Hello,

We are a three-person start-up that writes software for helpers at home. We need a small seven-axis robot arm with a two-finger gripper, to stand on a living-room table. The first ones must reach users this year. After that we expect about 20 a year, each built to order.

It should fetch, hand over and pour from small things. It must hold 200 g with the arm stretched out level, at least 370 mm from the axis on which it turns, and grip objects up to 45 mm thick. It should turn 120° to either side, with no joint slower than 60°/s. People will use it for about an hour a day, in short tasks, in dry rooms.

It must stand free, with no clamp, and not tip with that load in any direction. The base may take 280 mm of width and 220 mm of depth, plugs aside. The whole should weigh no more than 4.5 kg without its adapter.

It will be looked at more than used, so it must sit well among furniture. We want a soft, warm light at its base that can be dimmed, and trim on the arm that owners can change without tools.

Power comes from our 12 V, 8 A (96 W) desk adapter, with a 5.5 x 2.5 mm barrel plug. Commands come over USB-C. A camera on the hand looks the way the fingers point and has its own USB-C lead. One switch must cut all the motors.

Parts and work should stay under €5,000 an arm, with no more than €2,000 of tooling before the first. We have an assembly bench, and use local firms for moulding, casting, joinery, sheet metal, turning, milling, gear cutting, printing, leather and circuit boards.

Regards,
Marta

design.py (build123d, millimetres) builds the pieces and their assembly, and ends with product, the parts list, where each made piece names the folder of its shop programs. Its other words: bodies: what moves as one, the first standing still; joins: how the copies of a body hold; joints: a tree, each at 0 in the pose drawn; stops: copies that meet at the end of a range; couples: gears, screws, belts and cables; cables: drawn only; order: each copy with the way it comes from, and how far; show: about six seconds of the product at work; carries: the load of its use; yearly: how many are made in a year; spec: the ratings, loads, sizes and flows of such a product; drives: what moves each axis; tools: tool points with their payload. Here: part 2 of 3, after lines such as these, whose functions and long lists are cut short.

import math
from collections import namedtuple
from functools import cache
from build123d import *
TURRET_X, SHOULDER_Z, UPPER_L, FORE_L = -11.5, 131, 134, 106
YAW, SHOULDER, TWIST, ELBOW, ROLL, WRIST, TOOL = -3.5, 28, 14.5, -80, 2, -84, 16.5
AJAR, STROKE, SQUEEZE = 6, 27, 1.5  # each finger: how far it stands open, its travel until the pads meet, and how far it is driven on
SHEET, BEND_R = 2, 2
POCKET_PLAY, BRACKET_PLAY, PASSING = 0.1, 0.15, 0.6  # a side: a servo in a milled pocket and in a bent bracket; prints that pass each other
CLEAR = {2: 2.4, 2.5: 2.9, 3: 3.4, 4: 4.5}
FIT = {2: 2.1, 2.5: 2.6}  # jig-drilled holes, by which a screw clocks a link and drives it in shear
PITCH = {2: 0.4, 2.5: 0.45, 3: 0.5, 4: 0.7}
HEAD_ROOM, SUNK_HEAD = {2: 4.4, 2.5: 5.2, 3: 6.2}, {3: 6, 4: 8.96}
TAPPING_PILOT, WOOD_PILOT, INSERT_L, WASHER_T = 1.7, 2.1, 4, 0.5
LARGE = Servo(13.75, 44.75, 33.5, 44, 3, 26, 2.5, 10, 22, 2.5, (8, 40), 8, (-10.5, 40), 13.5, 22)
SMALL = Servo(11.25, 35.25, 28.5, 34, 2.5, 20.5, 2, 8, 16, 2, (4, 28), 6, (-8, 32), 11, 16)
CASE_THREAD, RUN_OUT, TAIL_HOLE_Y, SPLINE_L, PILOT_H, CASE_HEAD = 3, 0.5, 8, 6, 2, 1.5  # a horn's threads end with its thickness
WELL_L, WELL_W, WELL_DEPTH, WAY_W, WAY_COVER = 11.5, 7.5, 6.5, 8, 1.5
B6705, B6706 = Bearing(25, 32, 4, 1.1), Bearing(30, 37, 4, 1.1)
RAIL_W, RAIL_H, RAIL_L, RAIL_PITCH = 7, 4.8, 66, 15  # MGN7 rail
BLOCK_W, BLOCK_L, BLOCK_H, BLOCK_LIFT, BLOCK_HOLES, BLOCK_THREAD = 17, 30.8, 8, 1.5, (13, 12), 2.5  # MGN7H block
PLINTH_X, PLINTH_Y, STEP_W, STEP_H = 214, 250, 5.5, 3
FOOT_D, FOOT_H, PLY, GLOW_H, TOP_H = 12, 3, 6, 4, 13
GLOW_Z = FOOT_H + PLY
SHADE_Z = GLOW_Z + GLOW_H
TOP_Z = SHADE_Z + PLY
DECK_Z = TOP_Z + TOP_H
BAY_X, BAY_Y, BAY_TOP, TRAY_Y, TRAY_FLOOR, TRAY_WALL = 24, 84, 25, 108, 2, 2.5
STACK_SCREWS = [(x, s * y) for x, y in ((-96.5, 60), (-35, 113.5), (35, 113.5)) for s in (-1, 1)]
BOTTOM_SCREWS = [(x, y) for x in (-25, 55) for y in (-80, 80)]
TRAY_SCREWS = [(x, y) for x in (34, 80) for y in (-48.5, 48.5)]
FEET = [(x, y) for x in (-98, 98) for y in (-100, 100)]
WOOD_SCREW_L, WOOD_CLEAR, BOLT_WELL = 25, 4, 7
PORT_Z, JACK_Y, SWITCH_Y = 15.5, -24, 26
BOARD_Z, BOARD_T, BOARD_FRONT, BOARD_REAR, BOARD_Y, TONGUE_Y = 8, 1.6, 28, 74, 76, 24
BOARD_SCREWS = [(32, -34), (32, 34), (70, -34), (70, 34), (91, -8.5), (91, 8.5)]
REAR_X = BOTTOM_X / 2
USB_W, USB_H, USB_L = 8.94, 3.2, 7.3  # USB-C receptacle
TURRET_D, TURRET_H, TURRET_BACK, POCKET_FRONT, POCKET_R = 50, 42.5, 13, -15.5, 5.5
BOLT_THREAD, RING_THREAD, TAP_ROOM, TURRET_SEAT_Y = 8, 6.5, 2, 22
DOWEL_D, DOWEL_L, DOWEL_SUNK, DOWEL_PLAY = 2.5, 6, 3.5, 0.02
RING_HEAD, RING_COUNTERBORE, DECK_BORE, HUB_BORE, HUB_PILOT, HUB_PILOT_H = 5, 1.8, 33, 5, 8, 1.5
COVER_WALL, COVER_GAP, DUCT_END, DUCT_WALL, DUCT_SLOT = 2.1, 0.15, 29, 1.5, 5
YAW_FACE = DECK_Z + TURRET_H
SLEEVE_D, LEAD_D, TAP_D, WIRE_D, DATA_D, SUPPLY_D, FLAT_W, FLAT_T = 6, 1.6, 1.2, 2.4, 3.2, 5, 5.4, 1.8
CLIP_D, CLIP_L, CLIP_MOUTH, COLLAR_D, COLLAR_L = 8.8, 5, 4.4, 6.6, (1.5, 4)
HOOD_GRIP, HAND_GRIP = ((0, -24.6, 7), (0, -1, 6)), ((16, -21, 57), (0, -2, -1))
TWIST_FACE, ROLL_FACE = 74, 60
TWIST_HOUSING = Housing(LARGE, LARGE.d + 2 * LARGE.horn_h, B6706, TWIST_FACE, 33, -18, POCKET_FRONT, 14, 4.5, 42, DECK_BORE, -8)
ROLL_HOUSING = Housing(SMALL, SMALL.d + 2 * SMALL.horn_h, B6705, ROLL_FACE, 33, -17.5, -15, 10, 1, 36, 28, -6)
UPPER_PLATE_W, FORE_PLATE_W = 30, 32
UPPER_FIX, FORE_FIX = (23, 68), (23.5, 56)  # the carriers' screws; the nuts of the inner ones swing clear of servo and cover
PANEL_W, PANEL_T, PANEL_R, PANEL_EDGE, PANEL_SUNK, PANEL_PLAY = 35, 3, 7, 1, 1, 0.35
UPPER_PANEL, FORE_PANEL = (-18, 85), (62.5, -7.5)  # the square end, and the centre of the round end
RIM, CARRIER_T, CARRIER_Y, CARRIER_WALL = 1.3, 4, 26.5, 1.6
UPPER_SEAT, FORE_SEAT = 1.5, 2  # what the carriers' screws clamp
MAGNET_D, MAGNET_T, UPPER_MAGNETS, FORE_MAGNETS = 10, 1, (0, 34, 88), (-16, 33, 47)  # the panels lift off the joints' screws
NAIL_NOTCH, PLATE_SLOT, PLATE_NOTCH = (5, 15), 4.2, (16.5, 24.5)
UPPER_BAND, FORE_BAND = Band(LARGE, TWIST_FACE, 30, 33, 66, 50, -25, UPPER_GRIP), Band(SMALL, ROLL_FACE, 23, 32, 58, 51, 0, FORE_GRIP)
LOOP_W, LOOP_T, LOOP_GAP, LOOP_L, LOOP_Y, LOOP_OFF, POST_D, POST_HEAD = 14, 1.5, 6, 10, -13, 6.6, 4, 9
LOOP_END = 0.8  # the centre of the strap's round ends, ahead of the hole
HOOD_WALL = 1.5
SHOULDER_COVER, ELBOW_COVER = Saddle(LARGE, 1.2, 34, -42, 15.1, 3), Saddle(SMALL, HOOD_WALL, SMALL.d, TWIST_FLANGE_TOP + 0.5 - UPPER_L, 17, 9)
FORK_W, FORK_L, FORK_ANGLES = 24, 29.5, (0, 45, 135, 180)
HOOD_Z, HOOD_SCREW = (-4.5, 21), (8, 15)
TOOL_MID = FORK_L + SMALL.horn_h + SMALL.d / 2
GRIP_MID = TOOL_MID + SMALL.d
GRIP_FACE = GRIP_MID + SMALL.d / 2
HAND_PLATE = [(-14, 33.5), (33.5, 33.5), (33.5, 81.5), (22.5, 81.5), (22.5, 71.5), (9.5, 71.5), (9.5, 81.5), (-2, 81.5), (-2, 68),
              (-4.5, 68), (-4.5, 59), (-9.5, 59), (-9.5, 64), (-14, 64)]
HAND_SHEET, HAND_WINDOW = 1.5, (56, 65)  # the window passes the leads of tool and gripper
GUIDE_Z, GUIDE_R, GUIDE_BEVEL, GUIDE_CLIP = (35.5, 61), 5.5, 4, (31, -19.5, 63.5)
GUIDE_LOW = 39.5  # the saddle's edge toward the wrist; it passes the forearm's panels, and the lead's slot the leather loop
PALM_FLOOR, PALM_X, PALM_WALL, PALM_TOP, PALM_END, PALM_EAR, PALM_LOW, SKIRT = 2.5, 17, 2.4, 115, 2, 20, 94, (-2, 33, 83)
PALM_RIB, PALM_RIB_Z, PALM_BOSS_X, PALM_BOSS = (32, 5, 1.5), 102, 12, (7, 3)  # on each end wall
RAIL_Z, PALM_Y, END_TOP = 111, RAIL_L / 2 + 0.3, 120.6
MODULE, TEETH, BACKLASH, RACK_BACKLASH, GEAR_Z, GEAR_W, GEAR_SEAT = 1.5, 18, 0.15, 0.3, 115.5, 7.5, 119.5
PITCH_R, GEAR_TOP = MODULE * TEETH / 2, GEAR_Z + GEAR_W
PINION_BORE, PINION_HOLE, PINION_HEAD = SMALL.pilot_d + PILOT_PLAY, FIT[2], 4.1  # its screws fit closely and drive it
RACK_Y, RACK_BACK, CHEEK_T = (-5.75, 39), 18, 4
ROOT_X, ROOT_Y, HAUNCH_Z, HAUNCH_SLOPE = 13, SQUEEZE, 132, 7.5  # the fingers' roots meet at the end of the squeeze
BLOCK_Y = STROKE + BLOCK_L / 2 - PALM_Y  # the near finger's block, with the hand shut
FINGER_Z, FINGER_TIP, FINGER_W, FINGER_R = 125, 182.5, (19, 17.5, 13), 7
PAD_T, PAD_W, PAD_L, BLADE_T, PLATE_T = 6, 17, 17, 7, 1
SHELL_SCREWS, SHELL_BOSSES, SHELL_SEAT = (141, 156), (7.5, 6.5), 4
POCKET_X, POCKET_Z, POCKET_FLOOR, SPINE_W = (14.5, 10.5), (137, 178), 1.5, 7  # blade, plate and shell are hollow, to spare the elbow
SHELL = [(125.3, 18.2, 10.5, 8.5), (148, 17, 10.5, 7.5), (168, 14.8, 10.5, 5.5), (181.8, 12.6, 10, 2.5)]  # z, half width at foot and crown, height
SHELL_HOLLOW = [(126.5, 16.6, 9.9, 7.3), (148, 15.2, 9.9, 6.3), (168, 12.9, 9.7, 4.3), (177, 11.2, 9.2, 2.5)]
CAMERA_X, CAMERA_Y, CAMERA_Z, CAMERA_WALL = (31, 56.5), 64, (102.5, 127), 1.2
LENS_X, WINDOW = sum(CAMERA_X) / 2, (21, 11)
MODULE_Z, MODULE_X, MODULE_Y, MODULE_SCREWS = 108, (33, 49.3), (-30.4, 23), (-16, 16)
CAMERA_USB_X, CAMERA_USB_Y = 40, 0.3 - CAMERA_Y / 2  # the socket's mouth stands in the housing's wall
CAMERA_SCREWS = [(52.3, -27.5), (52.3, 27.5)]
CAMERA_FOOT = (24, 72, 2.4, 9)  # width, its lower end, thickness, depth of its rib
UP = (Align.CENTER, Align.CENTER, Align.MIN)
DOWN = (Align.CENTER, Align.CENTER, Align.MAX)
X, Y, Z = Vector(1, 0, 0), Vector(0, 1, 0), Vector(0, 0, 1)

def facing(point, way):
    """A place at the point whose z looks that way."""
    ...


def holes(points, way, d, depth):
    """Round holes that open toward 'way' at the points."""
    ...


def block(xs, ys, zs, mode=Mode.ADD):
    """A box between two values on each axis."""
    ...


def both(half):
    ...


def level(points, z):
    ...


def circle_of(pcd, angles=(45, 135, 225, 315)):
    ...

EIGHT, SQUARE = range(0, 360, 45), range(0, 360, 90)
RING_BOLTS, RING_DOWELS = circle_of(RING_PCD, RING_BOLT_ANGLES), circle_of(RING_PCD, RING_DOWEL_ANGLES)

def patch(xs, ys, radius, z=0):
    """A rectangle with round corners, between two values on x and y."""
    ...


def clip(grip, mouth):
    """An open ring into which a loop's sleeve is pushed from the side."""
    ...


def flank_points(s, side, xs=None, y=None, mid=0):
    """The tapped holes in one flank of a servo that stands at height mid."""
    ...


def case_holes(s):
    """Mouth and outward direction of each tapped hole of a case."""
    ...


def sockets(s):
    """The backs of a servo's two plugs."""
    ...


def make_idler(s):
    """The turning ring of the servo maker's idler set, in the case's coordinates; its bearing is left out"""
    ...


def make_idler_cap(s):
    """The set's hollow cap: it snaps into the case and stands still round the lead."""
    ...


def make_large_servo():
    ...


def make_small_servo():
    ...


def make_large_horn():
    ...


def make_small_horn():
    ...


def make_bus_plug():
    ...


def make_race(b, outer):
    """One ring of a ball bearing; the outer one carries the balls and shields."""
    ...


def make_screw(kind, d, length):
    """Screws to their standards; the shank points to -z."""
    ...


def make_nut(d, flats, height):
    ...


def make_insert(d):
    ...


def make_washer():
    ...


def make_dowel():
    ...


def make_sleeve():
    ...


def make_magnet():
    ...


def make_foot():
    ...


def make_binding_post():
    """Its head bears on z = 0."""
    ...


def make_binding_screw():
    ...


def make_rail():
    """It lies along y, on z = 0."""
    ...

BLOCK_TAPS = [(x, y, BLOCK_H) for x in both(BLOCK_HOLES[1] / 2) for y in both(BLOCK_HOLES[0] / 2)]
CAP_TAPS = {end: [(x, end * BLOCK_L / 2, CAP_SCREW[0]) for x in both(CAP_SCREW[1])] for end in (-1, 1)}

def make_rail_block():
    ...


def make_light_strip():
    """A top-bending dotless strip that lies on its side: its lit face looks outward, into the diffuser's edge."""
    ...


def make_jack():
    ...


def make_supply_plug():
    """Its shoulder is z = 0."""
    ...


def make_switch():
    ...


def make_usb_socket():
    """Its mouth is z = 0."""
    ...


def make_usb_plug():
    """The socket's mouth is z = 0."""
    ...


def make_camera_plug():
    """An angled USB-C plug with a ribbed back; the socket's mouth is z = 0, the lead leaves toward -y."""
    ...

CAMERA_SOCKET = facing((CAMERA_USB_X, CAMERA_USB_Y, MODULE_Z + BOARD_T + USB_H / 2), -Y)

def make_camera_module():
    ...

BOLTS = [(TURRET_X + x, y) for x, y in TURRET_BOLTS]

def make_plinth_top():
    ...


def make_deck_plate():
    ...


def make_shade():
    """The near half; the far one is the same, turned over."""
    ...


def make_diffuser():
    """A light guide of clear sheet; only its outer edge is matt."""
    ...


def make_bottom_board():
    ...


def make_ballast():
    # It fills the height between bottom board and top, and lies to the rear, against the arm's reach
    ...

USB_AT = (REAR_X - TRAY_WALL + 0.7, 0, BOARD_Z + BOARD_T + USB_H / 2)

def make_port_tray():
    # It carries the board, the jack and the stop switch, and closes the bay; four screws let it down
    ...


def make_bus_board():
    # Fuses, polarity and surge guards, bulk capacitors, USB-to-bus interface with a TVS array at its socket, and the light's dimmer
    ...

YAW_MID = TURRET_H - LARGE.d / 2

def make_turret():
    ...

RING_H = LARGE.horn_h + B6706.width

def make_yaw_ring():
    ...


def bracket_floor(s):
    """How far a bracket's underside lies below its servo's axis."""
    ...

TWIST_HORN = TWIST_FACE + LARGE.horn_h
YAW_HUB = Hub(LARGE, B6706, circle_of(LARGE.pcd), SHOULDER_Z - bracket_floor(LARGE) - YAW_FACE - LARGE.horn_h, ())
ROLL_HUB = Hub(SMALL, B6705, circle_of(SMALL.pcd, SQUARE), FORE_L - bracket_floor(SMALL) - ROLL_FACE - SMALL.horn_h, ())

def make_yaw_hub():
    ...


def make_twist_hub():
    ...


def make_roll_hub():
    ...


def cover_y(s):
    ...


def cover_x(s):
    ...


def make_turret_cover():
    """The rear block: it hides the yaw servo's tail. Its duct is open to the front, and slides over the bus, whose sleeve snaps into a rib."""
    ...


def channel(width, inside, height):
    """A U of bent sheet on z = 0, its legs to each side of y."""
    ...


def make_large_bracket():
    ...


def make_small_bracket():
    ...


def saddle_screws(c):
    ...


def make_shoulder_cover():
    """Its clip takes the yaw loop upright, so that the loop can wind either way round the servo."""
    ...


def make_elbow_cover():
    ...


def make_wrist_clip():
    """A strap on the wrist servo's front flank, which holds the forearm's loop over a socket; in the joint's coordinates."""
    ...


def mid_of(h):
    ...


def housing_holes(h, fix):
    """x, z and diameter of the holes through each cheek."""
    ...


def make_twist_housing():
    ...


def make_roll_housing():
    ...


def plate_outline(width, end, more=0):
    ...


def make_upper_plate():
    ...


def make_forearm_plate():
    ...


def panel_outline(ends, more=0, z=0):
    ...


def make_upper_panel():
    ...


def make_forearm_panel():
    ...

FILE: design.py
def carrier_slab(ends, magnets):
    """The black rim with its bed for the panel; z = 0 is its inner face."""
    extrude(panel_outline(ends, RIM), CARRIER_T)
    extrude(panel_outline(ends, PANEL_PLAY, CARRIER_T), -PANEL_SUNK, mode=Mode.SUBTRACT)
    holes([(0, y, CARRIER_T - PANEL_SUNK) for y in magnets], Z, MAGNET_D + 0.4, MAGNET_T)
    extrude(patch((PANEL_W / 2 - 3, PANEL_W), NAIL_NOTCH, 1, CARRIER_T), -2 * PANEL_SUNK, mode=Mode.SUBTRACT)


FORE_RISE = CARRIER_Y - ROLL_HOUSING.span / 2 - SHEET


@cache
def make_upper_carrier():
    h = TWIST_HOUSING
    with BuildPart() as carrier:
        carrier_slab(UPPER_PANEL, UPPER_MAGNETS)
        holes(level(circle_of(LARGE.pcd) + [(x, y) for x, y, _ in housing_holes(h, UPPER_FIX)[:4]], CARRIER_T), Z, 5.6, CARRIER_T)
        holes([(0, 0, 0)], -Z, LARGE.pilot_d + 1, 0.5)
        holes([(0, y, CARRIER_T) for y in UPPER_FIX], Z, CLEAR[2.5], CARRIER_T)
        holes([(0, y, CARRIER_T) for y in UPPER_FIX], Z, HEAD_ROOM[2.5], CARRIER_T - UPPER_SEAT)
    return carrier.part


@cache
def make_forearm_carrier():
    """It stands off its plate on a hollow pedestal, in which the bus lead runs."""
    end = ROLL_FACE + SMALL.horn_h
    with BuildPart() as carrier:
        carrier_slab(FORE_PANEL, FORE_MAGNETS)
        extrude(plate_outline(FORE_PLATE_W, end), -FORE_RISE)
        extrude(plate_outline(FORE_PLATE_W, end, -CARRIER_WALL), -FORE_RISE, mode=Mode.SUBTRACT)
        holes([(0, 0, CARRIER_T)], Z, 16, CARRIER_T)
        with Locations(*[(0, y, 0) for y in FORE_FIX]):
            Cylinder(4, FORE_RISE, align=DOWN)
        holes([(0, y, CARRIER_T) for y in FORE_FIX], Z, CLEAR[2.5], CARRIER_T + FORE_RISE)
        holes([(0, y, CARRIER_T) for y in FORE_FIX], Z, HEAD_ROOM[2.5], CARRIER_T + FORE_RISE - FORE_SEAT)
    return carrier.part


def loop_place(b):
    """The binding screw's middle, with z toward the near side and x along the loop."""
    return Pos(cover_x(b.servo) + LOOP_OFF, LOOP_Y, b.loop_z) * Rot(0, b.tilt, 0) * Rot(90, 0, 0)


def tail_band(b):
    """It grips a servo's tail, and carries a leather loop and, on a tongue under the servo, a clip; in the link's coordinates."""
    s, post, (x, y, _) = b.servo, cover_x(b.servo) + LOOP_OFF, b.grip[0]
    under, lane = b.face - s.d - COVER_GAP, (y - 4.5, y + 4.5)
    with BuildPart() as band:
        block((b.front, cover_x(s)), both(cover_y(s)), (b.low, b.high))
        chamfer(band.edges().filter_by(Axis.Z).group_by(Axis.X)[-1], 1.2)
        block((0, s.tail + COVER_GAP), both(s.w / 2 + COVER_GAP), (b.low, b.high), Mode.SUBTRACT)
        block((s.tail + COVER_GAP, cover_x(s)), lane, (under, b.low))
        block((x - 1, cover_x(s)), lane, (under - 2, under))
        clip(b.grip, -Z)
        block((cover_x(s) - 1, post), (LOOP_Y - LOOP_GAP / 2, LOOP_Y + LOOP_GAP / 2), (b.loop_z - 5, b.loop_z + 5))
        with Locations(facing((post, LOOP_Y, b.loop_z), Y)):
            Cylinder(5, LOOP_GAP)
        holes([(post, LOOP_Y + LOOP_GAP / 2, b.loop_z)], Y, POST_D + 0.2, LOOP_GAP)
        for side in (-1, 1):
            holes(flank_points(s, side, s.flank_x[1:], cover_y(s), b.face - s.d / 2), side * Y, CLEAR[2.5], 3)
    return band.part


@cache
def make_upper_band():
    return tail_band(UPPER_BAND)


@cache
def make_forearm_band():
    return tail_band(FORE_BAND)


@cache
def make_cable_loop():
    with BuildPart() as loop:
        with BuildSketch(Plane.XZ):
            for r, mode in ((LOOP_GAP / 2 + LOOP_T, Mode.ADD), (LOOP_GAP / 2, Mode.SUBTRACT)):
                SlotCenterToCenter(2 * LOOP_L, 2 * r, mode=mode)
        extrude(amount=LOOP_W / 2, both=True)
        with BuildSketch():
            with Locations((LOOP_END + LOOP_L, 0)):
                SlotCenterToCenter(2 * LOOP_L, LOOP_W)
        extrude(amount=LOOP_GAP, both=True, mode=Mode.INTERSECT)
        holes([(0, 0, LOOP_GAP)], Z, POST_D + 0.2, 2 * LOOP_GAP)
    return loop.part


# ================================================================ wrist and hand; z runs from the wrist's axis to the fingertips
FORK_IN = SMALL.d + 2 * SMALL.horn_h
FORK_Y = FORK_IN / 2 + SHEET


def fork_leg():
    """A leg seen from the side; its slot slides over the horn's pilot, or over the bus."""
    with BuildSketch() as leg:
        Circle(FORK_W / 2)
        Rectangle(FORK_W, FORK_L, align=(Align.CENTER, Align.MIN))
        with Locations((0, -FORK_W / 2)):
            SlotCenterToCenter(FORK_W, SMALL.pilot_d + 0.2, rotation=90, mode=Mode.SUBTRACT)
        fillet(leg.vertices().group_by(Axis.Y)[0], 1)
    return leg.sketch


@cache
def make_wrist_fork():
    """It stands on its web, legs up."""
    with BuildPart() as fork:
        channel(FORK_W, FORK_IN, FORK_L + FORK_W / 2)
        extrude(Plane((0, 0, FORK_L), X, Y) * fork_leg(), FORK_IN, both=True, mode=Mode.INTERSECT)
        holes([(0, 0, SHEET)], Z, SMALL.pilot_d + 0.2, SHEET)
        holes(level(circle_of(SMALL.pcd), SHEET), Z, FIT[2], SHEET)
        holes([(x, FORK_Y, FORK_L - z) for x, z in circle_of(SMALL.pcd, FORK_ANGLES)], Y, FIT[2], 2 * FORK_Y)
        holes([(x, -FORK_Y, FORK_L - HOOD_SCREW[1]) for x in both(HOOD_SCREW[0])], -Y, 2, SHEET)
    return fork.part


@cache
def make_wrist_hood():
    """A half-round over the idler, under which the bus leaves the wrist, held by a rib; it lies flat, like the plates."""
    r, spots = FORK_W / 2, [(x, HOOD_SCREW[1]) for x in both(HOOD_SCREW[0])]
    (_, y, rib), (_, outward, along) = HOOD_GRIP
    with BuildPart() as hood:
        with Locations(facing((0, HOOD_Z[0], 0), Y)):
            Cylinder(r, HOOD_Z[1] - HOOD_Z[0], align=UP)
        holes([(0, HOOD_Z[1], 0)], Y, 2 * (r - 1.4), HOOD_Z[1] - HOOD_Z[0] - 1.4)
        with Locations(facing((0, rib, 0), Y)):
            Cylinder(r, CLIP_L, align=UP)
        notch = Plane((0, rib, -y - FORK_Y), x_dir=X, z_dir=(0, along, -outward))
        extrude(notch * patch(both(SLEEVE_D / 2), (-SLEEVE_D / 2, 2 * SLEEVE_D), 2.9), CLIP_L + 1, both=True, mode=Mode.SUBTRACT)
        block(both(r), HOOD_Z, (-r, 0), Mode.SUBTRACT)
        block(both(SMALL.pcd / 2 + 0.5), (rib, rib + 1.2), (0, 2), Mode.SUBTRACT)  # room for the idler's screws
        for side in (-1, 1):
            block((side * (HOOD_SCREW[0] - 3), side * (r - 1)), (HOOD_SCREW[1] - 3.5, HOOD_SCREW[1] + 3.5), (0, 2))
        holes(level(spots, r), Z, CLEAR[2], r)
        holes(level(spots, r), Z, HEAD_ROOM[2], r - 2)  # the driver's way to its screws
    return hood.part


TOOL_ROWS = [TOOL_MID + z for z in both(SMALL.flank_z)]
GRIP_ROWS = [GRIP_MID + z for z in both(SMALL.flank_z)]
HAND_Y = SMALL.w / 2 + HAND_SHEET


@cache
def make_hand_plate():
    with BuildPart() as plate:
        with BuildSketch() as outline:
            Polygon(*HAND_PLATE, align=None)
            fillet(outline.vertices(), 1)
            with Locations((SMALL.socket_x, sum(HAND_WINDOW) / 2)):
                RectangleRounded(WELL_L, HAND_WINDOW[1] - HAND_WINDOW[0], 1, mode=Mode.SUBTRACT)
        extrude(amount=HAND_SHEET)
        holes([(x, y, HAND_SHEET) for x in SMALL.flank_x for y in TOOL_ROWS + GRIP_ROWS[:1]], Z, CLEAR[2.5], HAND_SHEET)
    return plate.part


GUIDE_Y = HAND_Y + COVER_GAP + HOOD_WALL


@cache
def make_hand_guide():
    """A saddle on the tool servo's tail, with a half-round back, a slot that grips the camera's lead, and an arm with a clip for the wrist's loop."""
    seat, screw = SMALL.tail + COVER_GAP, (SMALL.flank_x[1], TOOL_ROWS[0])
    (x, y, z), (arm_x, arm_y, arm_z) = GUIDE_CLIP, HAND_GRIP[0]
    with BuildPart() as guide:
        with Locations((seat, 0, GUIDE_Z[0])):
            Cylinder(GUIDE_R, GUIDE_Z[1] - GUIDE_Z[0], align=UP)
        chamfer(guide.edges().sort_by(Axis.Z)[0], GUIDE_BEVEL)  # so that it passes the forearm's carriers
        holes([(seat, 0, GUIDE_Z[1] - HOOD_WALL)], Z, 2 * (GUIDE_R - HOOD_WALL), GUIDE_Z[1] - GUIDE_Z[0] - HOOD_WALL - GUIDE_BEVEL)
        block((screw[0] - 4, seat + HOOD_WALL), both(GUIDE_Y), (GUIDE_LOW, screw[1] + 5))
        block((seat - 3, seat + HOOD_WALL), (-GUIDE_Y, -GUIDE_R / 2), (screw[1], z + 2.5))
        extrude(patch((x - FLAT_W / 2 - HOOD_WALL, x + FLAT_W / 2 + HOOD_WALL), (y - FLAT_T / 2 - HOOD_WALL, y + FLAT_T / 2 + HOOD_WALL), 1, z - 2.5), 5)
        for inner, top in ((HAND_Y + COVER_GAP, screw[1] + 8), (GUIDE_Y, arm_z - 2)):  # the arm passes over a screw's head
            block((arm_x + CLIP_D / 2, screw[0] - 3), (arm_y - 3, -inner), (GUIDE_LOW, top))
        with Locations(Plane(HAND_GRIP[0], x_dir=X, z_dir=HAND_GRIP[1])):
            Box(screw[0] - 3 - arm_x, SLEEVE_D, CLIP_L, align=(Align.MIN, Align.CENTER, Align.MIN))
        clip(HAND_GRIP, -X)
        block((0, seat), both(HAND_Y + COVER_GAP), (0, GRIP_FACE), Mode.SUBTRACT)
        block((x - FLAT_W / 2, x + FLAT_W / 2), (y - FLAT_T / 2, y + FLAT_T / 2), (z - 3, z + 3), Mode.SUBTRACT)
        block((x - FLAT_W, x), (y - FLAT_T / 3, y + FLAT_T / 3), (z - 3, z + 3), Mode.SUBTRACT)
        holes([(screw[0], GUIDE_Y, screw[1])], Y, CLEAR[2.5], 2 * GUIDE_Y)
    return guide.part


RAIL_SCREWS = both(1.5 * RAIL_PITCH)


@cache
def make_palm():
    floor = GRIP_FACE + COVER_GAP
    with BuildPart() as palm:
        block(both(PALM_X), both(PALM_Y), (floor, PALM_TOP))
        block(both(PALM_X - PALM_WALL), both(PALM_Y), (floor + PALM_FLOOR, PALM_TOP), Mode.SUBTRACT)
        for side in (-1, 1):  # the end walls stop the blocks
            end = facing((0, side * PALM_Y, 0), -Y)
            extrude(end * patch(both(PALM_EAR), (PALM_LOW, PALM_TOP), 2), -side * PALM_END)
            extrude(end * patch((side * (PITCH_R - MODULE - 0.5), -side * PALM_EAR), (PALM_LOW, END_TOP), 2), -side * PALM_END)
            with Locations(facing((0, side * (PALM_Y + PALM_END), PALM_RIB_Z), side * Y)):
                Box(*PALM_RIB, align=UP)
                with Locations(*[(x, 0) for x in both(PALM_BOSS_X)]):
                    Cone(PALM_BOSS[0] / 2, PALM_BOSS[0] / 2 - 0.5, PALM_BOSS[1], align=UP)
            inserts = [(side * PALM_X, y, RAIL_Z) for y in RAIL_SCREWS]
            for x, y, z in inserts:
                block((x, x - side * INSERT_L), (y - 4, y + 4), (floor, PALM_TOP))
            holes(inserts, side * X, 3, INSERT_L)
            extrude(patch(both(PALM_X - 7), (side * (cover_y(SMALL) + 2), side * (PALM_Y - 2)), 3, floor), PALM_FLOOR, mode=Mode.SUBTRACT)
        with BuildSketch(Plane.XZ):  # the skirts run on under one rail, toward the servo's tail
            Polygon((SKIRT[0], SKIRT[2]), SKIRT[1:], (SKIRT[1], floor + PALM_FLOOR), (-PALM_X, floor + PALM_FLOOR), (-PALM_X, PALM_LOW), align=None)
        extrude(amount=cover_y(SMALL), both=True)
        block((-PALM_X, SKIRT[1]), both(SMALL.w / 2 + COVER_GAP), (SKIRT[2], floor), Mode.SUBTRACT)
        holes([(0, 0, floor + PALM_FLOOR)], Z, SMALL.horn_d + 1.5, PALM_FLOOR)
        holes([(x, cover_y(SMALL), GRIP_ROWS[1]) for x in SMALL.flank_x], Y, CLEAR[2.5], 2 * cover_y(SMALL))
    return palm.part


def gear_outline(z):
    """Involute teeth of 20 degrees; one points along +x."""
    base, root, tip = PITCH_R * math.cos(math.radians(20)), PITCH_R - 1.25 * MODULE, PITCH_R + MODULE
    involute = lambda r: math.tan(a := math.acos(min(base / r, 1))) - a
    half = lambda r: (math.pi * MODULE / 2 - BACKLASH) / 2 / PITCH_R + involute(PITCH_R) - involute(r)
    spot = lambda r, a: (r * math.cos(a), r * math.sin(a))
    flank = (root, (root + tip) / 2, tip)
    with BuildSketch(Plane.XY.offset(z)) as face:
        with BuildLine():
            for k in range(TEETH):
                a, b = 2 * math.pi * k / TEETH, 2 * math.pi * (k + 1) / TEETH
                ThreePointArc(*[spot(r, a - half(r)) for r in flank])
                ThreePointArc(spot(tip, a - half(tip)), spot(tip, a), spot(tip, a + half(tip)))
                ThreePointArc(*[spot(r, a + half(r)) for r in flank[::-1]])
                ThreePointArc(spot(root, a + half(root)), spot(root, (a + b) / 2), spot(root, b - half(root)))
        make_face()
    return face.sketch


GRIP_HORN = GRIP_FACE + SMALL.horn_h


@cache
def make_pinion():
    """It stands on the horn at z = 0."""
    top = GEAR_TOP - GRIP_HORN
    with BuildPart() as pinion:
        Cylinder(SMALL.horn_d / 2, top, align=UP)
        extrude(gear_outline(top - GEAR_W), GEAR_W)
        holes([(0, 0, top)], Z, PINION_BORE, top)
        holes(level(circle_of(SMALL.pcd), top), Z, PINION_HOLE, top)
        holes(level(circle_of(SMALL.pcd), top), Z, PINION_HEAD, top + GRIP_HORN - GEAR_SEAT)
    return pinion.part


# The finger's pieces are drawn for the near finger (-y) of the shut hand
CHEEK_X = PALM_X + BLOCK_H
BLADE_Y = PAD_T + BLADE_T
CHEEK_SPOTS = [(CHEEK_X + CHEEK_T, BLOCK_Y + y, RAIL_Z + x) for x, y, _ in BLOCK_TAPS]


def finger_outline(start, less=0):
    """Lying flat: x across the finger, y along the hand."""
    side = [(w - less, y) for w, y in zip(FINGER_W, (start, 148, FINGER_TIP - less))]
    with BuildSketch() as face:
        with BuildLine():
            ThreePointArc(*side)
            Line(side[2], (-side[2][0], side[2][1]))
            ThreePointArc(*[(-x, y) for x, y in side[::-1]])
            Line((-side[0][0], start), side[0])
        make_face()
        fillet(face.vertices().group_by(Axis.Y)[-1], FINGER_R - less)
    return face.sketch


def finger_windows():
    """The two hollows beside a finger's spine."""
    with BuildSketch() as face:
        Polygon((SPINE_W / 2, POCKET_Z[0]), *zip(POCKET_X, POCKET_Z), (SPINE_W / 2, POCKET_Z[1]), align=None)
        fillet(face.vertices(), 2)
        mirror(about=Plane.YZ)
    return face.sketch


def side(y):
    """The place of a flat piece whose inner face lies y toward the near side."""
    return Plane((0, -y, 0), X, -Y).location


@cache
def make_finger():
    """Blade, haunch and rack in one, with a cheek and a shoulder that sit on the rail block."""
    along, root, pitch = (RACK_Y[0], BLOCK_Y + BLOCK_L / 2), PITCH_R + 1.25 * MODULE, math.pi * MODULE
    slope, half = math.tan(math.radians(20)), (pitch / 2 - RACK_BACKLASH) / 2
    inner, outer, sole, heel = FINGER_W[0] + PASSING, CHEEK_X + CHEEK_T, GEAR_TOP + PASSING, END_TOP + PASSING
    with BuildPart() as finger:
        with BuildSketch(Plane.YZ.offset(inner)):  # the haunch passes beside the other finger
            Polygon((-BLADE_Y, heel), (along[1], heel), (along[1], GEAR_TOP), (0, HAUNCH_Z), (-BLADE_Y, HAUNCH_Z), align=None)
        extrude(amount=outer - inner)
        block((CHEEK_X, outer), along, (RAIL_Z - BLOCK_W / 2, GEAR_TOP))
        block((root, CHEEK_X), along, (RAIL_Z + BLOCK_W / 2, GEAR_TOP))
        with BuildSketch(Plane.XZ):
            Polygon((outer, RAIL_Z + BLOCK_W / 2), (outer, HAUNCH_Z), (outer - HAUNCH_SLOPE, HAUNCH_Z), align=None)
        extrude(amount=RAIL_L, both=True, mode=Mode.SUBTRACT)
        block((root, RACK_BACK), RACK_Y, (GEAR_Z, GEAR_TOP))
        block((root, inner), (-BLADE_Y, -ROOT_Y), (heel, HAUNCH_Z))
        block((-ROOT_X, root), (-BLADE_Y, -ROOT_Y), (sole, HAUNCH_Z))
        with BuildSketch(Plane.XY.offset(GEAR_TOP)):  # a gusset in the corner between root and haunch
            Polygon((root, -ROOT_Y), (inner, -ROOT_Y), (inner, PAD_T - 2 * SQUEEZE - PASSING), align=None)
        extrude(amount=HAUNCH_Z - 1 - GEAR_TOP)
        with BuildSketch(Plane.YZ):
            Polygon((-PAD_T, HAUNCH_Z), (-ROOT_Y, HAUNCH_Z), (-PAD_T, HAUNCH_Z + 5), align=None)
        extrude(amount=ROOT_X, both=True)
        extrude(side(PAD_T) * finger_outline(FINGER_Z, 1), BLADE_T, dir=-Y)
        extrude(side(BLADE_Y) * finger_windows(), BLADE_T - POCKET_FLOOR, dir=Y, mode=Mode.SUBTRACT)
        with BuildSketch(Plane.XY.offset(GEAR_Z)):
            with Locations(*[(PITCH_R, (k + 0.5) * pitch) for k in range(math.ceil(RACK_Y[0] / pitch), int(RACK_Y[1] / pitch))]):
                Polygon((-MODULE, slope * MODULE - half), (1.25 * MODULE, -half - 1.25 * slope * MODULE),
                        (1.25 * MODULE, half + 1.25 * slope * MODULE), (-MODULE, half - slope * MODULE), align=None)
        extrude(amount=GEAR_W)
        holes(CHEEK_SPOTS, X, CLEAR[2], CHEEK_T)
        holes([(0, -PAD_T, z) for z in SHELL_SCREWS], Y, 2.5, BLADE_T)
        holes([(0, -PAD_T, z) for z in SHELL_SCREWS], Y, 4.8, BLADE_T - SHELL_SEAT)
    return finger.part


@cache
def make_finger_plate():
    with BuildPart() as plate:
        extrude(finger_outline(SHELL[0][0]), PLATE_T, dir=Z)
        extrude(finger_windows(), PLATE_T, dir=Z, mode=Mode.SUBTRACT)
        holes([(0, y, PLATE_T) for y in SHELL_SCREWS], Z, 2.5, PLATE_T)
    return plate.part


def shell_section(y, foot, crown, height):
    shoulder = (crown + 0.62 * (foot - crown), 0.62 * height)
    with BuildSketch(Plane((0, y, 0), X, -Y)) as face:
        with BuildLine():
            Line((-foot, 0), (foot, 0))
            ThreePointArc((foot, 0), shoulder, (crown, height))
            ThreePointArc((crown, height), (0, height + 0.4), (-crown, height))
            ThreePointArc((-crown, height), (-shoulder[0], shoulder[1]), (-foot, 0))
        make_face()
    return face.sketch


@cache
def make_finger_shell():
    """The finger's crowned back; it lies flat on its plate."""
    with BuildPart() as shell:
        loft([shell_section(*row) for row in SHELL])
        extrude(Pos(0, 0, -1) * finger_outline(SHELL[0][0] - 1, 0.9), 12, dir=Z, mode=Mode.INTERSECT)
        loft([shell_section(*row) for row in SHELL_HOLLOW], mode=Mode.SUBTRACT)
        for y, height in zip(SHELL_SCREWS, SHELL_BOSSES):
            with Locations((0, y, 0)):
                Cylinder(2.75, height, align=UP)
        holes([(0, y, 0) for y in SHELL_SCREWS], -Z, TAPPING_PILOT, 5.2)
    return shell.part


@cache
def make_finger_pad():
    with BuildPart() as pad:
        extrude(patch(both(PAD_W / 2), (FINGER_TIP - 1 - PAD_L, FINGER_TIP - 1), 2), PAD_T)
    return pad.part


CAMERA_SPLIT = CAMERA_Z[0] + 2
CAMERA_SEAT = SMALL.tail + CAMERA_FOOT[2]


@cache
def make_camera_back():
    """Its foot is screwed to the tail of the gripper's servo."""
    with BuildPart() as back:
        extrude(patch(CAMERA_X, both(CAMERA_Y / 2), 0.8, CAMERA_Z[0]), CAMERA_SPLIT - CAMERA_Z[0])
        block((SMALL.tail, CAMERA_SEAT), both(CAMERA_FOOT[0] / 2), (CAMERA_FOOT[1], CAMERA_Z[0]))
        with BuildSketch(Plane.XZ):
            Polygon((CAMERA_SEAT, CAMERA_FOOT[1] + 2), (CAMERA_SEAT + CAMERA_FOOT[3], CAMERA_Z[0]), (CAMERA_SEAT, CAMERA_Z[0]), align=None)
        extrude(amount=2, both=True)
        with Locations(*[(LENS_X, y, CAMERA_SPLIT) for y in MODULE_SCREWS]):
            Cylinder(2.75, MODULE_Z - CAMERA_SPLIT, align=UP)
        block((CAMERA_USB_X - USB_W / 2, CAMERA_USB_X + USB_W / 2), (-CAMERA_Y / 2, CAMERA_WALL - CAMERA_Y / 2), (CAMERA_SPLIT, MODULE_Z + BOARD_T - 0.3))  # it fills the socket's slot
        holes([(LENS_X, y, MODULE_Z) for y in MODULE_SCREWS], Z, TAPPING_PILOT, MODULE_Z - CAMERA_Z[0])
        holes(level(CAMERA_SCREWS, CAMERA_SPLIT), Z, 2.5, 2)
        holes([(CAMERA_SEAT, y, z) for y in both(TAIL_HOLE_Y) for z in GRIP_ROWS], X, CLEAR[2.5], CAMERA_FOOT[2])
    return back.part


@cache
def make_camera_housing():
    t = CAMERA_WALL
    with BuildPart() as box:
        extrude(patch(CAMERA_X, both(CAMERA_Y / 2), 0.8, CAMERA_SPLIT), CAMERA_Z[1] - CAMERA_SPLIT)
        block((CAMERA_X[0] + t, CAMERA_X[1] - t), both(CAMERA_Y / 2 - t), (CAMERA_SPLIT, CAMERA_Z[1] - t), Mode.SUBTRACT)
        for x, y in CAMERA_SCREWS:
            block((x - 2.7, CAMERA_X[1] - 1), (y - math.copysign(2.7, y), math.copysign(CAMERA_Y / 2 - 1, y)), (CAMERA_SPLIT, CAMERA_Z[1] - 1))
        holes(level(CAMERA_SCREWS, CAMERA_SPLIT), -Z, TAPPING_PILOT, 6)
        extrude(patch((LENS_X - WINDOW[0] / 2, LENS_X + WINDOW[0] / 2), both(WINDOW[1] / 2), 0.8, CAMERA_Z[1]), -t, mode=Mode.SUBTRACT)
        block((CAMERA_USB_X - USB_W / 2 - 0.3, CAMERA_USB_X + USB_W / 2 + 0.3), (-CAMERA_Y / 2, t - CAMERA_Y / 2), (CAMERA_SPLIT, MODULE_Z + BOARD_T + USB_H + 0.3), Mode.SUBTRACT)
    return box.part


# ================================================================ where the links stand
BASE = Location()
TURRET = Pos(TURRET_X, 0, DECK_Z)
S = Pos(TURRET_X, 0, SHOULDER_Z) * Rot(0, 0, YAW)  # shoulder
U = S * Rot(0, SHOULDER, 0)  # upper arm
E = U * Rot(0, 0, TWIST) * Pos(0, 0, UPPER_L)  # elbow
F = E * Rot(0, ELBOW, 0)  # forearm
W = F * Rot(0, 0, ROLL) * Pos(0, 0, FORE_L)  # wrist
K = W * Rot(0, WRIST, 0)  # fork
H = K * Rot(0, 0, TOOL)  # hand
PER_DEGREE = math.radians(PITCH_R)
P = H * Rot(0, 0, -AJAR / PER_DEGREE)  # pinion
FAR = Rot(0, 0, 180)
FINGERS = [H * turn * Pos(0, -AJAR, 0) for turn in (BASE, FAR)]
ACROSS = Plane((0, 0, 0), -Z, Y).location  # a pitch servo: tail down, horn on the far side
REVERSED = Pos(0, 0, TOOL_MID) * Rot(180, 0, 0)
ON_WALL = Plane((PALM_X, 0, RAIL_Z), -Z, X).location  # a rail

SERVOS = {"yaw": TURRET * Pos(0, 0, YAW_MID), "shoulder": S * ACROSS, "twist": U * Pos(0, 0, mid_of(TWIST_HOUSING)), "elbow": E * ACROSS,
          "roll": F * Pos(0, 0, mid_of(ROLL_HOUSING)), "wrist": W * ACROSS, "tool": H * REVERSED, "grip": H * Pos(0, 0, GRIP_MID)}

# A large servo is fed through both its sockets
SOCKETS = {name: [SERVOS[name] * sockets(s)[k] for k in used] for name, s, used in (
    ("yaw", LARGE, (0, 1)), ("shoulder", LARGE, (0, 1)), ("twist", LARGE, (0, 1)), ("elbow", SMALL, (1,)), ("roll", SMALL, (0,)),
    ("wrist", SMALL, (0,)), ("tool", SMALL, (0,)), ("grip", SMALL, (0,)))}


def plates(link, outer, thickness=SHEET):
    return [link * side(outer - thickness), link * side(-outer)]


def pair(link, y):
    return [link * turn * side(y) for turn in (BASE, FAR)]


# ---------------------------------------------------------------- small parts, by the job they do: job: (piece, body, places)
def fitted(frame, points, way):
    return [frame * facing(p, way) for p in points]


def on_sides(job, piece, body, frame, spots, y):
    """The same screws on the near and the far side of a link."""
    return {f"{job}, {name}": (piece, body, fitted(frame, [(x, s * y, z) for x, z in spots], s * Y)) for name, s in (("near", -1), ("far", 1))}


def rows(s, mid, x):
    return [(x, mid + z) for z in both(s.flank_z)]


def ears(s):
    return [(x, -s.face_x[1]) for x in both(s.face_y)], s.d / 2 + BRACKET_PLAY + SHEET


UPPER_Y, FORE_Y = TWIST_HOUSING.span / 2 + SHEET, ROLL_HOUSING.span / 2 + SHEET
PANEL_Y = CARRIER_Y + CARRIER_T - PANEL_SUNK
TWIST_MID, ROLL_MID = mid_of(TWIST_HOUSING), mid_of(ROLL_HOUSING)
SMALL_PARTS = {
    "turret bolts": ("Screw M3x30", "base", fitted(BASE, level(BOLTS, GLOW_Z), -Z)),
    "bolt sleeves": ("Sleeve", "base", fitted(BASE, level(BOLTS, DECK_Z - STEP_H), -Z)),
    "stack": ("Wood screw", "base", fitted(BASE, level(STACK_SCREWS, FOOT_H), -Z)),
    "bottom": ("Screw M4x12", "base", fitted(BASE, level(BOTTOM_SCREWS, FOOT_H), -Z)),
    "tray": ("Screw M3x8", "base", fitted(BASE, level(TRAY_SCREWS, FOOT_H + 3), -Z)),
    "board": ("Tapping screw short", "base", fitted(BASE, level(BOARD_SCREWS, BOARD_Z + BOARD_T), Z)),
    **on_sides("yaw servo", "Black screw M2.5x8", "base", TURRET, rows(LARGE, YAW_MID, LARGE.flank_x[0]), TURRET_SEAT_Y),
    **on_sides("turret cover", "Brass screw M2.5x5", "base", TURRET, rows(LARGE, YAW_MID, LARGE.flank_x[1]), cover_y(LARGE)),
    "ring dowels": ("Dowel", "base", fitted(TURRET, level(RING_DOWELS, TURRET_H - DOWEL_SUNK), Z)),
    "yaw ring": ("Screw M2.5x10", "base", fitted(TURRET, level(RING_BOLTS, TURRET_H + RING_H - RING_COUNTERBORE), Z)),
    "yaw horn": ("Screw M2.5x10", "shoulder", fitted(S, level(circle_of(LARGE.pcd), SHEET - bracket_floor(LARGE)), Z)),
    **on_sides("shoulder servo", "Screw M2.5x5", "shoulder", S, *ears(LARGE)),
    "shoulder cover": ("Screw M2.5x4", "shoulder", fitted(S, saddle_screws(SHOULDER_COVER), X)),
    **on_sides("shoulder horn", "Screw M2.5x4", "upper arm", U, circle_of(LARGE.pcd), UPPER_Y),
    **on_sides("twist servo", "Screw M2.5x12", "upper arm", U, rows(LARGE, TWIST_MID, LARGE.flank_x[0]), UPPER_Y),
    **on_sides("twist housing", "Screw M2.5x8", "upper arm", U, rows(LARGE, TWIST_MID, TWIST_HOUSING.tapped_x), UPPER_Y),
    **on_sides("upper carrier", "Screw M2.5x8", "upper arm", U, [(0, UPPER_FIX[1])], UPPER_Y + UPPER_SEAT),
    **on_sides("upper bolt", "Screw M2.5x6", "upper arm", U, [(0, UPPER_FIX[0])], UPPER_Y + UPPER_SEAT),
    **on_sides("upper carrier magnets", "Magnet", "upper arm", U, [(0, z) for z in UPPER_MAGNETS], PANEL_Y - MAGNET_T),
    **on_sides("upper panel magnets", "Magnet", "upper arm", U, [(0, z) for z in UPPER_MAGNETS], PANEL_Y),
    **on_sides("upper nut", "Nut M2.5", "upper arm", U, [(0, UPPER_FIX[0])], UPPER_Y - SHEET - 2),
    **on_sides("upper band", "Brass screw M2.5x5", "upper arm", U, rows(LARGE, TWIST_MID, LARGE.flank_x[1]), cover_y(LARGE)),
    "twist horn": ("Screw M2.5x22", "elbow", fitted(E, level(circle_of(LARGE.pcd), SHEET - bracket_floor(SMALL)), Z)),
    **on_sides("elbow servo", "Screw M2.5x5", "elbow", E, *ears(SMALL)),
    "elbow cover": ("Screw M2.5x4", "elbow", fitted(E, saddle_screws(ELBOW_COVER), X)),
    **on_sides("elbow horn", "Screw M2x4", "forearm", F, circle_of(SMALL.pcd), FORE_Y),
    **on_sides("roll servo", "Screw M2.5x10", "forearm", F, rows(SMALL, ROLL_MID, SMALL.flank_x[0]), FORE_Y + WASHER_T),
    **on_sides("roll washers", "Washer", "forearm", F, rows(SMALL, ROLL_MID, SMALL.flank_x[0]), FORE_Y),
    **on_sides("roll housing", "Screw M2.5x6", "forearm", F, rows(SMALL, ROLL_MID, ROLL_HOUSING.tapped_x), FORE_Y),
    **on_sides("forearm carrier", "Screw M2.5x8", "forearm", F, [(0, FORE_FIX[1])], FORE_Y + FORE_SEAT),
    **on_sides("forearm bolt", "Screw M2.5x6", "forearm", F, [(0, FORE_FIX[0])], FORE_Y + FORE_SEAT),
    **on_sides("forearm carrier magnets", "Magnet", "forearm", F, [(0, z) for z in FORE_MAGNETS], PANEL_Y - MAGNET_T),
    **on_sides("forearm panel magnets", "Magnet", "forearm", F, [(0, z) for z in FORE_MAGNETS], PANEL_Y),
    **on_sides("forearm nut", "Nut M2.5", "forearm", F, [(0, FORE_FIX[0])], FORE_Y - SHEET - 2),
    **on_sides("forearm band", "Brass screw M2.5x5", "forearm", F, rows(SMALL, ROLL_MID, SMALL.flank_x[1]), cover_y(SMALL)),
    "roll horn": ("Screw M2x8", "wrist", fitted(W, level(circle_of(SMALL.pcd, SQUARE), SHEET - bracket_floor(SMALL)), Z)),
    **on_sides("wrist servo", "Screw M2.5x5", "wrist", W, *ears(SMALL)),
    "wrist case": ("Screw M2.5x3", "wrist", fitted(W, [(x, CASE_HEAD - SMALL.d / 2, -SMALL.face_x[0]) for x in both(SMALL.face_y)], -Y)),
    "wrist clip": ("Screw M2.5x4", "wrist", fitted(W, [(-SMALL.w / 2 - HOOD_WALL, y, -SMALL.flank_x[1]) for y in both(SMALL.flank_z)], -X)),
    **on_sides("wrist horn", "Screw M2x4", "fork", K, circle_of(SMALL.pcd, FORK_ANGLES), FORK_Y),
    "hood": ("Screw M2x4", "fork", fitted(K, [(x, -FORK_Y - 2, HOOD_SCREW[1]) for x in both(HOOD_SCREW[0])], -Y)),
    "tool horn": ("Screw M2x4", "fork", fitted(K, level(circle_of(SMALL.pcd), FORK_L - SHEET), -Z)),
    **on_sides("hand plate", "Screw M2.5x4", "hand", H, [(x, z) for x in SMALL.flank_x for z in (TOOL_ROWS[1], GRIP_ROWS[0])], HAND_Y),
    **on_sides("hand heel", "Brass screw M2.5x4", "hand", H, [(SMALL.flank_x[0], TOOL_ROWS[0])], HAND_Y),
    **on_sides("hand guide", "Brass screw M2.5x6", "hand", H, [(SMALL.flank_x[1], TOOL_ROWS[0])], GUIDE_Y),
    **on_sides("palm", "Brass screw M2.5x5", "hand", H, [(x, GRIP_ROWS[1]) for x in SMALL.flank_x], cover_y(SMALL)),
    "camera foot": ("Screw M2.5x5", "hand", fitted(H, [(CAMERA_SEAT, y, z) for y in both(TAIL_HOLE_Y) for z in GRIP_ROWS], X)),
    "camera module": ("Tapping screw short", "hand", fitted(H, [(LENS_X, y, MODULE_Z + BOARD_T) for y in MODULE_SCREWS], Z)),
    "camera housing": ("Tapping screw short", "hand", fitted(H, level(CAMERA_SCREWS, CAMERA_Z[0]), -Z)),
    "pinion": ("Screw M2x20", "pinion", fitted(P, level(circle_of(SMALL.pcd), GEAR_SEAT), Z)),
}
FINGER_NAMES = ("near finger", "far finger")
for finger, frame, turn in zip(FINGER_NAMES, FINGERS, (BASE, FAR)):
    runner = frame * Pos(0, BLOCK_Y, 0) * ON_WALL
    SMALL_PARTS |= {
        f"{finger} rail inserts": ("Insert M2", "hand", fitted(H * turn, [(PALM_X, y, RAIL_Z) for y in RAIL_SCREWS], X)),
        f"{finger} rail": ("Screw M2x6", "hand", fitted(H * turn, [(PALM_X + RAIL_H - 2.3, y, RAIL_Z) for y in RAIL_SCREWS], X)),
        f"{finger} outer cap": ("Screw M2x4", finger, fitted(runner, CAP_TAPS[-1], -Y)),
        f"{finger} inner cap": ("Screw M2x4", finger, fitted(runner, CAP_TAPS[1], Y)),
        f"{finger} block": ("Screw M2x6", finger, fitted(frame, CHEEK_SPOTS, X)),
        f"{finger} shell": ("Tapping screw long", finger, fitted(frame, [(0, SHELL_SEAT - BLADE_Y, z) for z in SHELL_SCREWS], Y)),
    }
for (servo, places), body in zip(SOCKETS.items(), ("base", "shoulder", "upper arm", "elbow", "forearm", "wrist", "hand", "hand")):
    SMALL_PARTS |= {f"{servo} plug {k + 1}": ("Bus plug", body, [place]) for k, place in enumerate(places)}


def places_of(piece):
    return [place for name, _, places in SMALL_PARTS.values() if name == piece for place in places]


def copies_of(job):
    """The names of the copies that do one job."""
    piece, _, places = SMALL_PARTS[job]
    earlier = list(SMALL_PARTS)[:list(SMALL_PARTS).index(job)]
    first = 1 + sum(len(SMALL_PARTS[j][2]) for j in earlier if SMALL_PARTS[j][0] == piece)
    return [f"{piece}-{first + k}" for k in range(len(places))]


LOOPS = [U * loop_place(UPPER_BAND), F * loop_place(FORE_BAND)]
LOOP_FACE, LOOP_EYE = LOOP_GAP / 2 + LOOP_T, LOOP_L - 0.7

if __name__ == "__main__":
    assembly = Compound(children=[
        Pos(0, 0, TOP_Z) * make_plinth_top(),  # Plinth top-1
        Pos(0, 0, SHADE_Z) * make_shade(),  # Shade-1
        Pos(0, 0, TOP_Z) * Rot(180, 0, 0) * make_shade(),  # Shade-2
        Pos(0, 0, GLOW_Z) * make_diffuser(),  # Diffuser-1
        Pos(0, 0, FOOT_H) * make_bottom_board(),  # Bottom board-1
        Pos(0, 0, GLOW_Z) * make_ballast(),  # Ballast-1
        Pos(0, 0, GLOW_Z) * make_light_strip(),  # Light strip-1
        Pos(0, 0, DECK_Z - STEP_H) * make_deck_plate(),  # Deck plate-1
        *[Pos(x, y, FOOT_H) * make_foot() for x, y in FEET],  # Foot
        BASE * make_port_tray(),  # Port tray-1
        Pos(0, 0, BOARD_Z) * make_bus_board(),  # Bus board-1
        facing(USB_AT, X) * make_usb_socket(),  # USB socket-1
        facing(USB_AT, X) * make_usb_plug(),  # USB plug-1
        facing((REAR_X, JACK_Y, PORT_Z), X) * make_jack(),  # Supply jack-1
        facing((REAR_X - TRAY_WALL, JACK_Y, PORT_Z), -X) * make_nut(8, 13, 4),  # Jack nut-1
        facing((REAR_X + 2, JACK_Y, PORT_Z), X) * make_supply_plug(),  # Supply plug-1
        facing((REAR_X, SWITCH_Y, PORT_Z), X) * make_switch(),  # Stop switch-1
        TURRET * make_turret(),  # Turret-1
        TURRET * make_turret_cover(),  # Turret cover-1
        TURRET * Pos(0, 0, TURRET_H) * make_yaw_ring(),  # Yaw ring-1
        *[SERVOS[name] * make_large_servo() for name in ("yaw", "shoulder", "twist")],  # Large servo
        S * Pos(0, 0, DECK_Z + YAW_MID - SHOULDER_Z) * make_large_horn(),  # Large horn-1
        U * ACROSS * make_large_horn(),  # Large horn-2
        E * Pos(0, 0, TWIST_MID - UPPER_L) * make_large_horn(),  # Large horn-3
        *[SERVOS[name] * make_small_servo() for name in ("elbow", "wrist")],  # Pitch servo
        *[link * ACROSS * make_small_horn() for link in (F, K)],  # Pitch horn
        *[SERVOS[name] * make_small_servo() for name in ("roll", "tool")],  # Roll servo
        SERVOS["grip"] * make_small_servo(),  # Grip servo-1
        W * Pos(0, 0, ROLL_MID - FORE_L) * make_small_horn(),  # Roll horn-1
        K * REVERSED * make_small_horn(),  # Roll horn-2
        P * Pos(0, 0, GRIP_MID) * make_small_horn(),  # Grip horn-1
        *[place * make_race(B6706, True) for place in (Pos(TURRET_X, 0, YAW_FACE + LARGE.horn_h), U * Pos(0, 0, TWIST_HORN))],  # Large outer ring
        *[place * make_race(B6706, False) for place in (Pos(TURRET_X, 0, YAW_FACE + LARGE.horn_h), U * Pos(0, 0, TWIST_HORN))],  # Large inner ring
        F * Pos(0, 0, ROLL_FACE + SMALL.horn_h) * make_race(B6705, True),  # Roll outer ring-1
        F * Pos(0, 0, ROLL_FACE + SMALL.horn_h) * make_race(B6705, False),  # Roll inner ring-1
        U * ACROSS * make_idler(LARGE),  # Large idler-1
        SERVOS["shoulder"] * make_idler_cap(LARGE),  # Large idler cap-1
        *[link * ACROSS * make_idler(SMALL) for link in (F, K)],  # Small idler
        *[SERVOS[name] * make_idler_cap(SMALL) for name in ("elbow", "wrist")],  # Small idler cap
        S * Pos(0, 0, -bracket_floor(LARGE) - YAW_HUB.height) * make_yaw_hub(),  # Yaw hub-1
        S * Pos(0, 0, -bracket_floor(LARGE)) * make_large_bracket(),  # Large bracket-1
        S * make_shoulder_cover(),  # Shoulder cover-1
        *[place * make_upper_plate() for place in plates(U, UPPER_Y)],  # Upper plate
        U * make_twist_housing(),  # Twist housing-1
        U * make_upper_band(),  # Upper band-1
        *[place * make_upper_carrier() for place in pair(U, CARRIER_Y)],  # Upper carrier
        *[place * make_upper_panel() for place in pair(U, PANEL_Y)],  # Upper panel
        E * Pos(0, 0, TWIST_HORN - UPPER_L) * make_twist_hub(),  # Twist hub-1
        *[link * Pos(0, 0, -bracket_floor(SMALL)) * make_small_bracket() for link in (E, W)],  # Small bracket
        E * make_elbow_cover(),  # Elbow cover-1
        *[place * make_forearm_plate() for place in plates(F, FORE_Y)],  # Forearm plate
        F * make_roll_housing(),  # Roll housing-1
        F * make_forearm_band(),  # Forearm band-1
        *[place * make_forearm_carrier() for place in pair(F, CARRIER_Y)],  # Forearm carrier
        *[place * make_forearm_panel() for place in pair(F, PANEL_Y)],  # Forearm panel
        *[place * make_cable_loop() for place in LOOPS],  # Cable loop
        *[place * Pos(0, 0, LOOP_FACE) * make_binding_post() for place in LOOPS],  # Binding post
        *[place * Rot(180, 0, 0) * Pos(0, 0, LOOP_FACE) * make_binding_screw() for place in LOOPS],  # Binding screw
        W * Pos(0, 0, -bracket_floor(SMALL) - ROLL_HUB.height) * make_roll_hub(),  # Roll hub-1
        W * make_wrist_clip(),  # Wrist clip-1
        K * Pos(0, 0, FORK_L) * Rot(0, 180, 0) * make_wrist_fork(),  # Wrist fork-1
        K * side(FORK_Y) * make_wrist_hood(),  # Wrist hood-1
        *[place * make_hand_plate() for place in plates(H, HAND_Y, HAND_SHEET)],  # Hand plate
        H * make_hand_guide(),  # Hand guide-1
        H * make_palm(),  # Palm-1
        P * Pos(0, 0, GRIP_HORN) * make_pinion(),  # Pinion-1
        *[H * turn * ON_WALL * make_rail() for turn in (BASE, FAR)],  # Rail
        *[frame * Pos(0, BLOCK_Y, 0) * ON_WALL * make_rail_block() for frame in FINGERS],  # Rail block
        *[frame * make_finger() for frame in FINGERS],  # Finger
        *[frame * side(BLADE_Y) * make_finger_plate() for frame in FINGERS],  # Finger plate
        *[frame * side(BLADE_Y + PLATE_T) * make_finger_shell() for frame in FINGERS],  # Finger shell
        *[frame * side(0) * make_finger_pad() for frame in FINGERS],  # Finger pad
        H * make_camera_back(),  # Camera back-1
        H * make_camera_module(),  # Camera module-1
        H * make_camera_housing(),  # Camera housing-1
        H * CAMERA_SOCKET * make_camera_plug(),  # Camera plug-1
        *[place * make_bus_plug() for place in places_of("Bus plug")],  # Bus plug
        *[place * make_screw("ISO7045", 2, 4) for place in places_of("Screw M2x4")],  # Screw M2x4
        *[place * make_screw("ISO7045", 2, 6) for place in places_of("Screw M2x6")],  # Screw M2x6
        *[place * make_screw("ISO7045", 2, 8) for place in places_of("Screw M2x8")],  # Screw M2x8
        *[place * make_screw("ISO4762", 2, 20) for place in places_of("Screw M2x20")],  # Screw M2x20
        *[place * make_screw("ISO7380", 2.5, 3) for place in places_of("Screw M2.5x3")],  # Screw M2.5x3
        *[place * make_screw("ISO7380", 2.5, 4) for place in places_of("Screw M2.5x4")],  # Screw M2.5x4
        *[place * make_screw("ISO7380", 2.5, 5) for place in places_of("Screw M2.5x5")],  # Screw M2.5x5
        *[place * make_screw("ISO7380", 2.5, 6) for place in places_of("Screw M2.5x6")],  # Screw M2.5x6
        *[place * make_screw("ISO7380", 2.5, 8) for place in places_of("Screw M2.5x8")],  # Screw M2.5x8
        *[place * make_screw("ISO7380", 2.5, 10) for place in places_of("Screw M2.5x10")],  # Screw M2.5x10
        *[place * make_screw("ISO7380", 2.5, 12) for place in places_of("Screw M2.5x12")],  # Screw M2.5x12
        *[place * make_screw("ISO7380", 2.5, 22) for place in places_of("Screw M2.5x22")],  # Screw M2.5x22
        *[place * make_screw("ISO7380", 2.5, 8) for place in places_of("Black screw M2.5x8")],  # Black screw M2.5x8
        *[place * make_screw("ISO7380", 2.5, 4) for place in places_of("Brass screw M2.5x4")],  # Brass screw M2.5x4
        *[place * make_screw("ISO7380", 2.5, 5) for place in places_of("Brass screw M2.5x5")],  # Brass screw M2.5x5
        *[place * make_screw("ISO7380", 2.5, 6) for place in places_of("Brass screw M2.5x6")],  # Brass screw M2.5x6
        *[place * make_screw("ISO4762", 3, 8) for place in places_of("Screw M3x8")],  # Screw M3x8
        *[place * make_screw("ISO4762", 3, 30) for place in places_of("Screw M3x30")],  # Screw M3x30
        *[place * make_screw("ISO10642", 4, 12) for place in places_of("Screw M4x12")],  # Screw M4x12
        *[place * make_screw("WOOD", 3, WOOD_SCREW_L) for place in places_of("Wood screw")],  # Wood screw
        *[place * make_screw("TAPPING", 2.2, 6.5) for place in places_of("Tapping screw short")],  # Tapping screw short
        *[place * make_screw("TAPPING", 2.2, 9.5) for place in places_of("Tapping screw long")],  # Tapping screw long
        *[place * make_nut(2.5, 5, 2) for place in places_of("Nut M2.5")],  # Nut M2.5
        *[place * make_washer() for place in places_of("Washer")],  # Washer
        *[place * make_dowel() for place in places_of("Dowel")],  # Dowel
        *[place * make_insert(2) for place in places_of("Insert M2")],  # Insert M2
        *[place * make_sleeve() for place in places_of("Sleeve")],  # Sleeve
        *[place * make_magnet() for place in places_of("Magnet")],  # Magnet
    ])


# ================================================================ the product
def spot(frame, point=(0, 0, 0)):
    return [round(v, 3) for v in (frame * Pos(*point)).position]


def way(frame, direction):
    return [round(v, 5) for v in ((frame * Pos(*direction)).position - frame.position).normalized()]


def thread(d, mouth, outward, depth, male=False):
    return {"male": male, "d": d, "pitch": PITCH[d], "from": list(mouth), "to": list(Vector(mouth) - outward * depth)}


def case_threads(s):
    return [thread(2.5, p, outward, CASE_THREAD) for p, outward in case_holes(s)]


def horn_threads(s, side=1):
    """Those of a horn, or on the other side of an idler."""
    return [thread(s.screw, p, side * Z, s.horn_h) for p in level(circle_of(s.pcd, EIGHT), side * (s.d / 2 + s.horn_h))]


def made(name, material, finish):
    return {name: {"folder": name.lower().replace(" ", "_"), "material": material, "finish": finish}}


BLACK_METAL, BLACK_PLASTIC = "black anodised", "#202124 plastic"
X540 = "bus servo Dynamixel XM540-W270, 12 V, 10.6 N m, 4.4 A"
X430 = "bus servo Dynamixel XM430-W350, 12 V, 4.1 N m, 2.3 A"
XL430 = "bus servo Dynamixel XL430-W250, 12 V, 1.5 N m, 1.4 A"
HN13, HN12 = "idler set ROBOTIS HN13-I101, for the X540", "idler set ROBOTIS HN12-I101, for the X430"
MGN7 = "miniature ball rail MGN7H, 66 long"
BINDING = "brass binding screw M3, 4 x 9"
PIECES = {
    **made("Plinth top", "walnut", "walnut"), **made("Upper panel", "cherry", "cherry"), **made("Forearm panel", "cherry", "cherry"),
    **made("Shade", "plywood", "walnut"), **made("Bottom board", "plywood", "walnut"),
    **made("Diffuser", "acrylic", "#ffe9c4 plastic"), **made("Ballast", "mild steel S235", "zinc steel"), **made("Bus board", "FR4", "green plastic"),
    **made("Cable loop", "leather", "#5a3020 leather"), **made("Pinion", "acetal (POM)", BLACK_PLASTIC),
    **made("Finger pad", "rubber EPDM", "#e9bfa5 rubber"), **made("Finger plate", "aluminium 5052-H32", "#d08c5c anodised"),
    "Large servo": {"bought": X540, "finish": BLACK_METAL, "material": "aluminium", "grams": 155, "threads": case_threads(LARGE)},
    "Large horn": {"bought": X540, "finish": BLACK_METAL, "material": "aluminium", "grams": 10, "threads": horn_threads(LARGE)},
    "Pitch servo": {"bought": X430, "finish": BLACK_METAL, "material": "aluminium", "grams": 77, "threads": case_threads(SMALL)},
    "Pitch horn": {"bought": X430, "finish": BLACK_METAL, "material": "aluminium", "grams": 5, "threads": horn_threads(SMALL)},
    "Roll servo": {"bought": X430, "finish": BLACK_METAL, "material": "aluminium", "grams": 77, "threads": case_threads(SMALL)},
    "Roll horn": {"bought": X430, "finish": BLACK_METAL, "material": "aluminium", "grams": 5, "threads": horn_threads(SMALL)},
    "Grip servo": {"bought": XL430, "finish": BLACK_PLASTIC, "material": "PA6-GF30", "grams": 53, "threads": case_threads(SMALL)},
    "Grip horn": {"bought": XL430, "finish": BLACK_PLASTIC, "material": "PA6-GF30", "grams": 4, "threads": horn_threads(SMALL)},
    "Large outer ring": {"bought": "thin ball bearing 6706, 30 x 37 x 4", "finish": "steel", "material": "steel", "grams": 5},
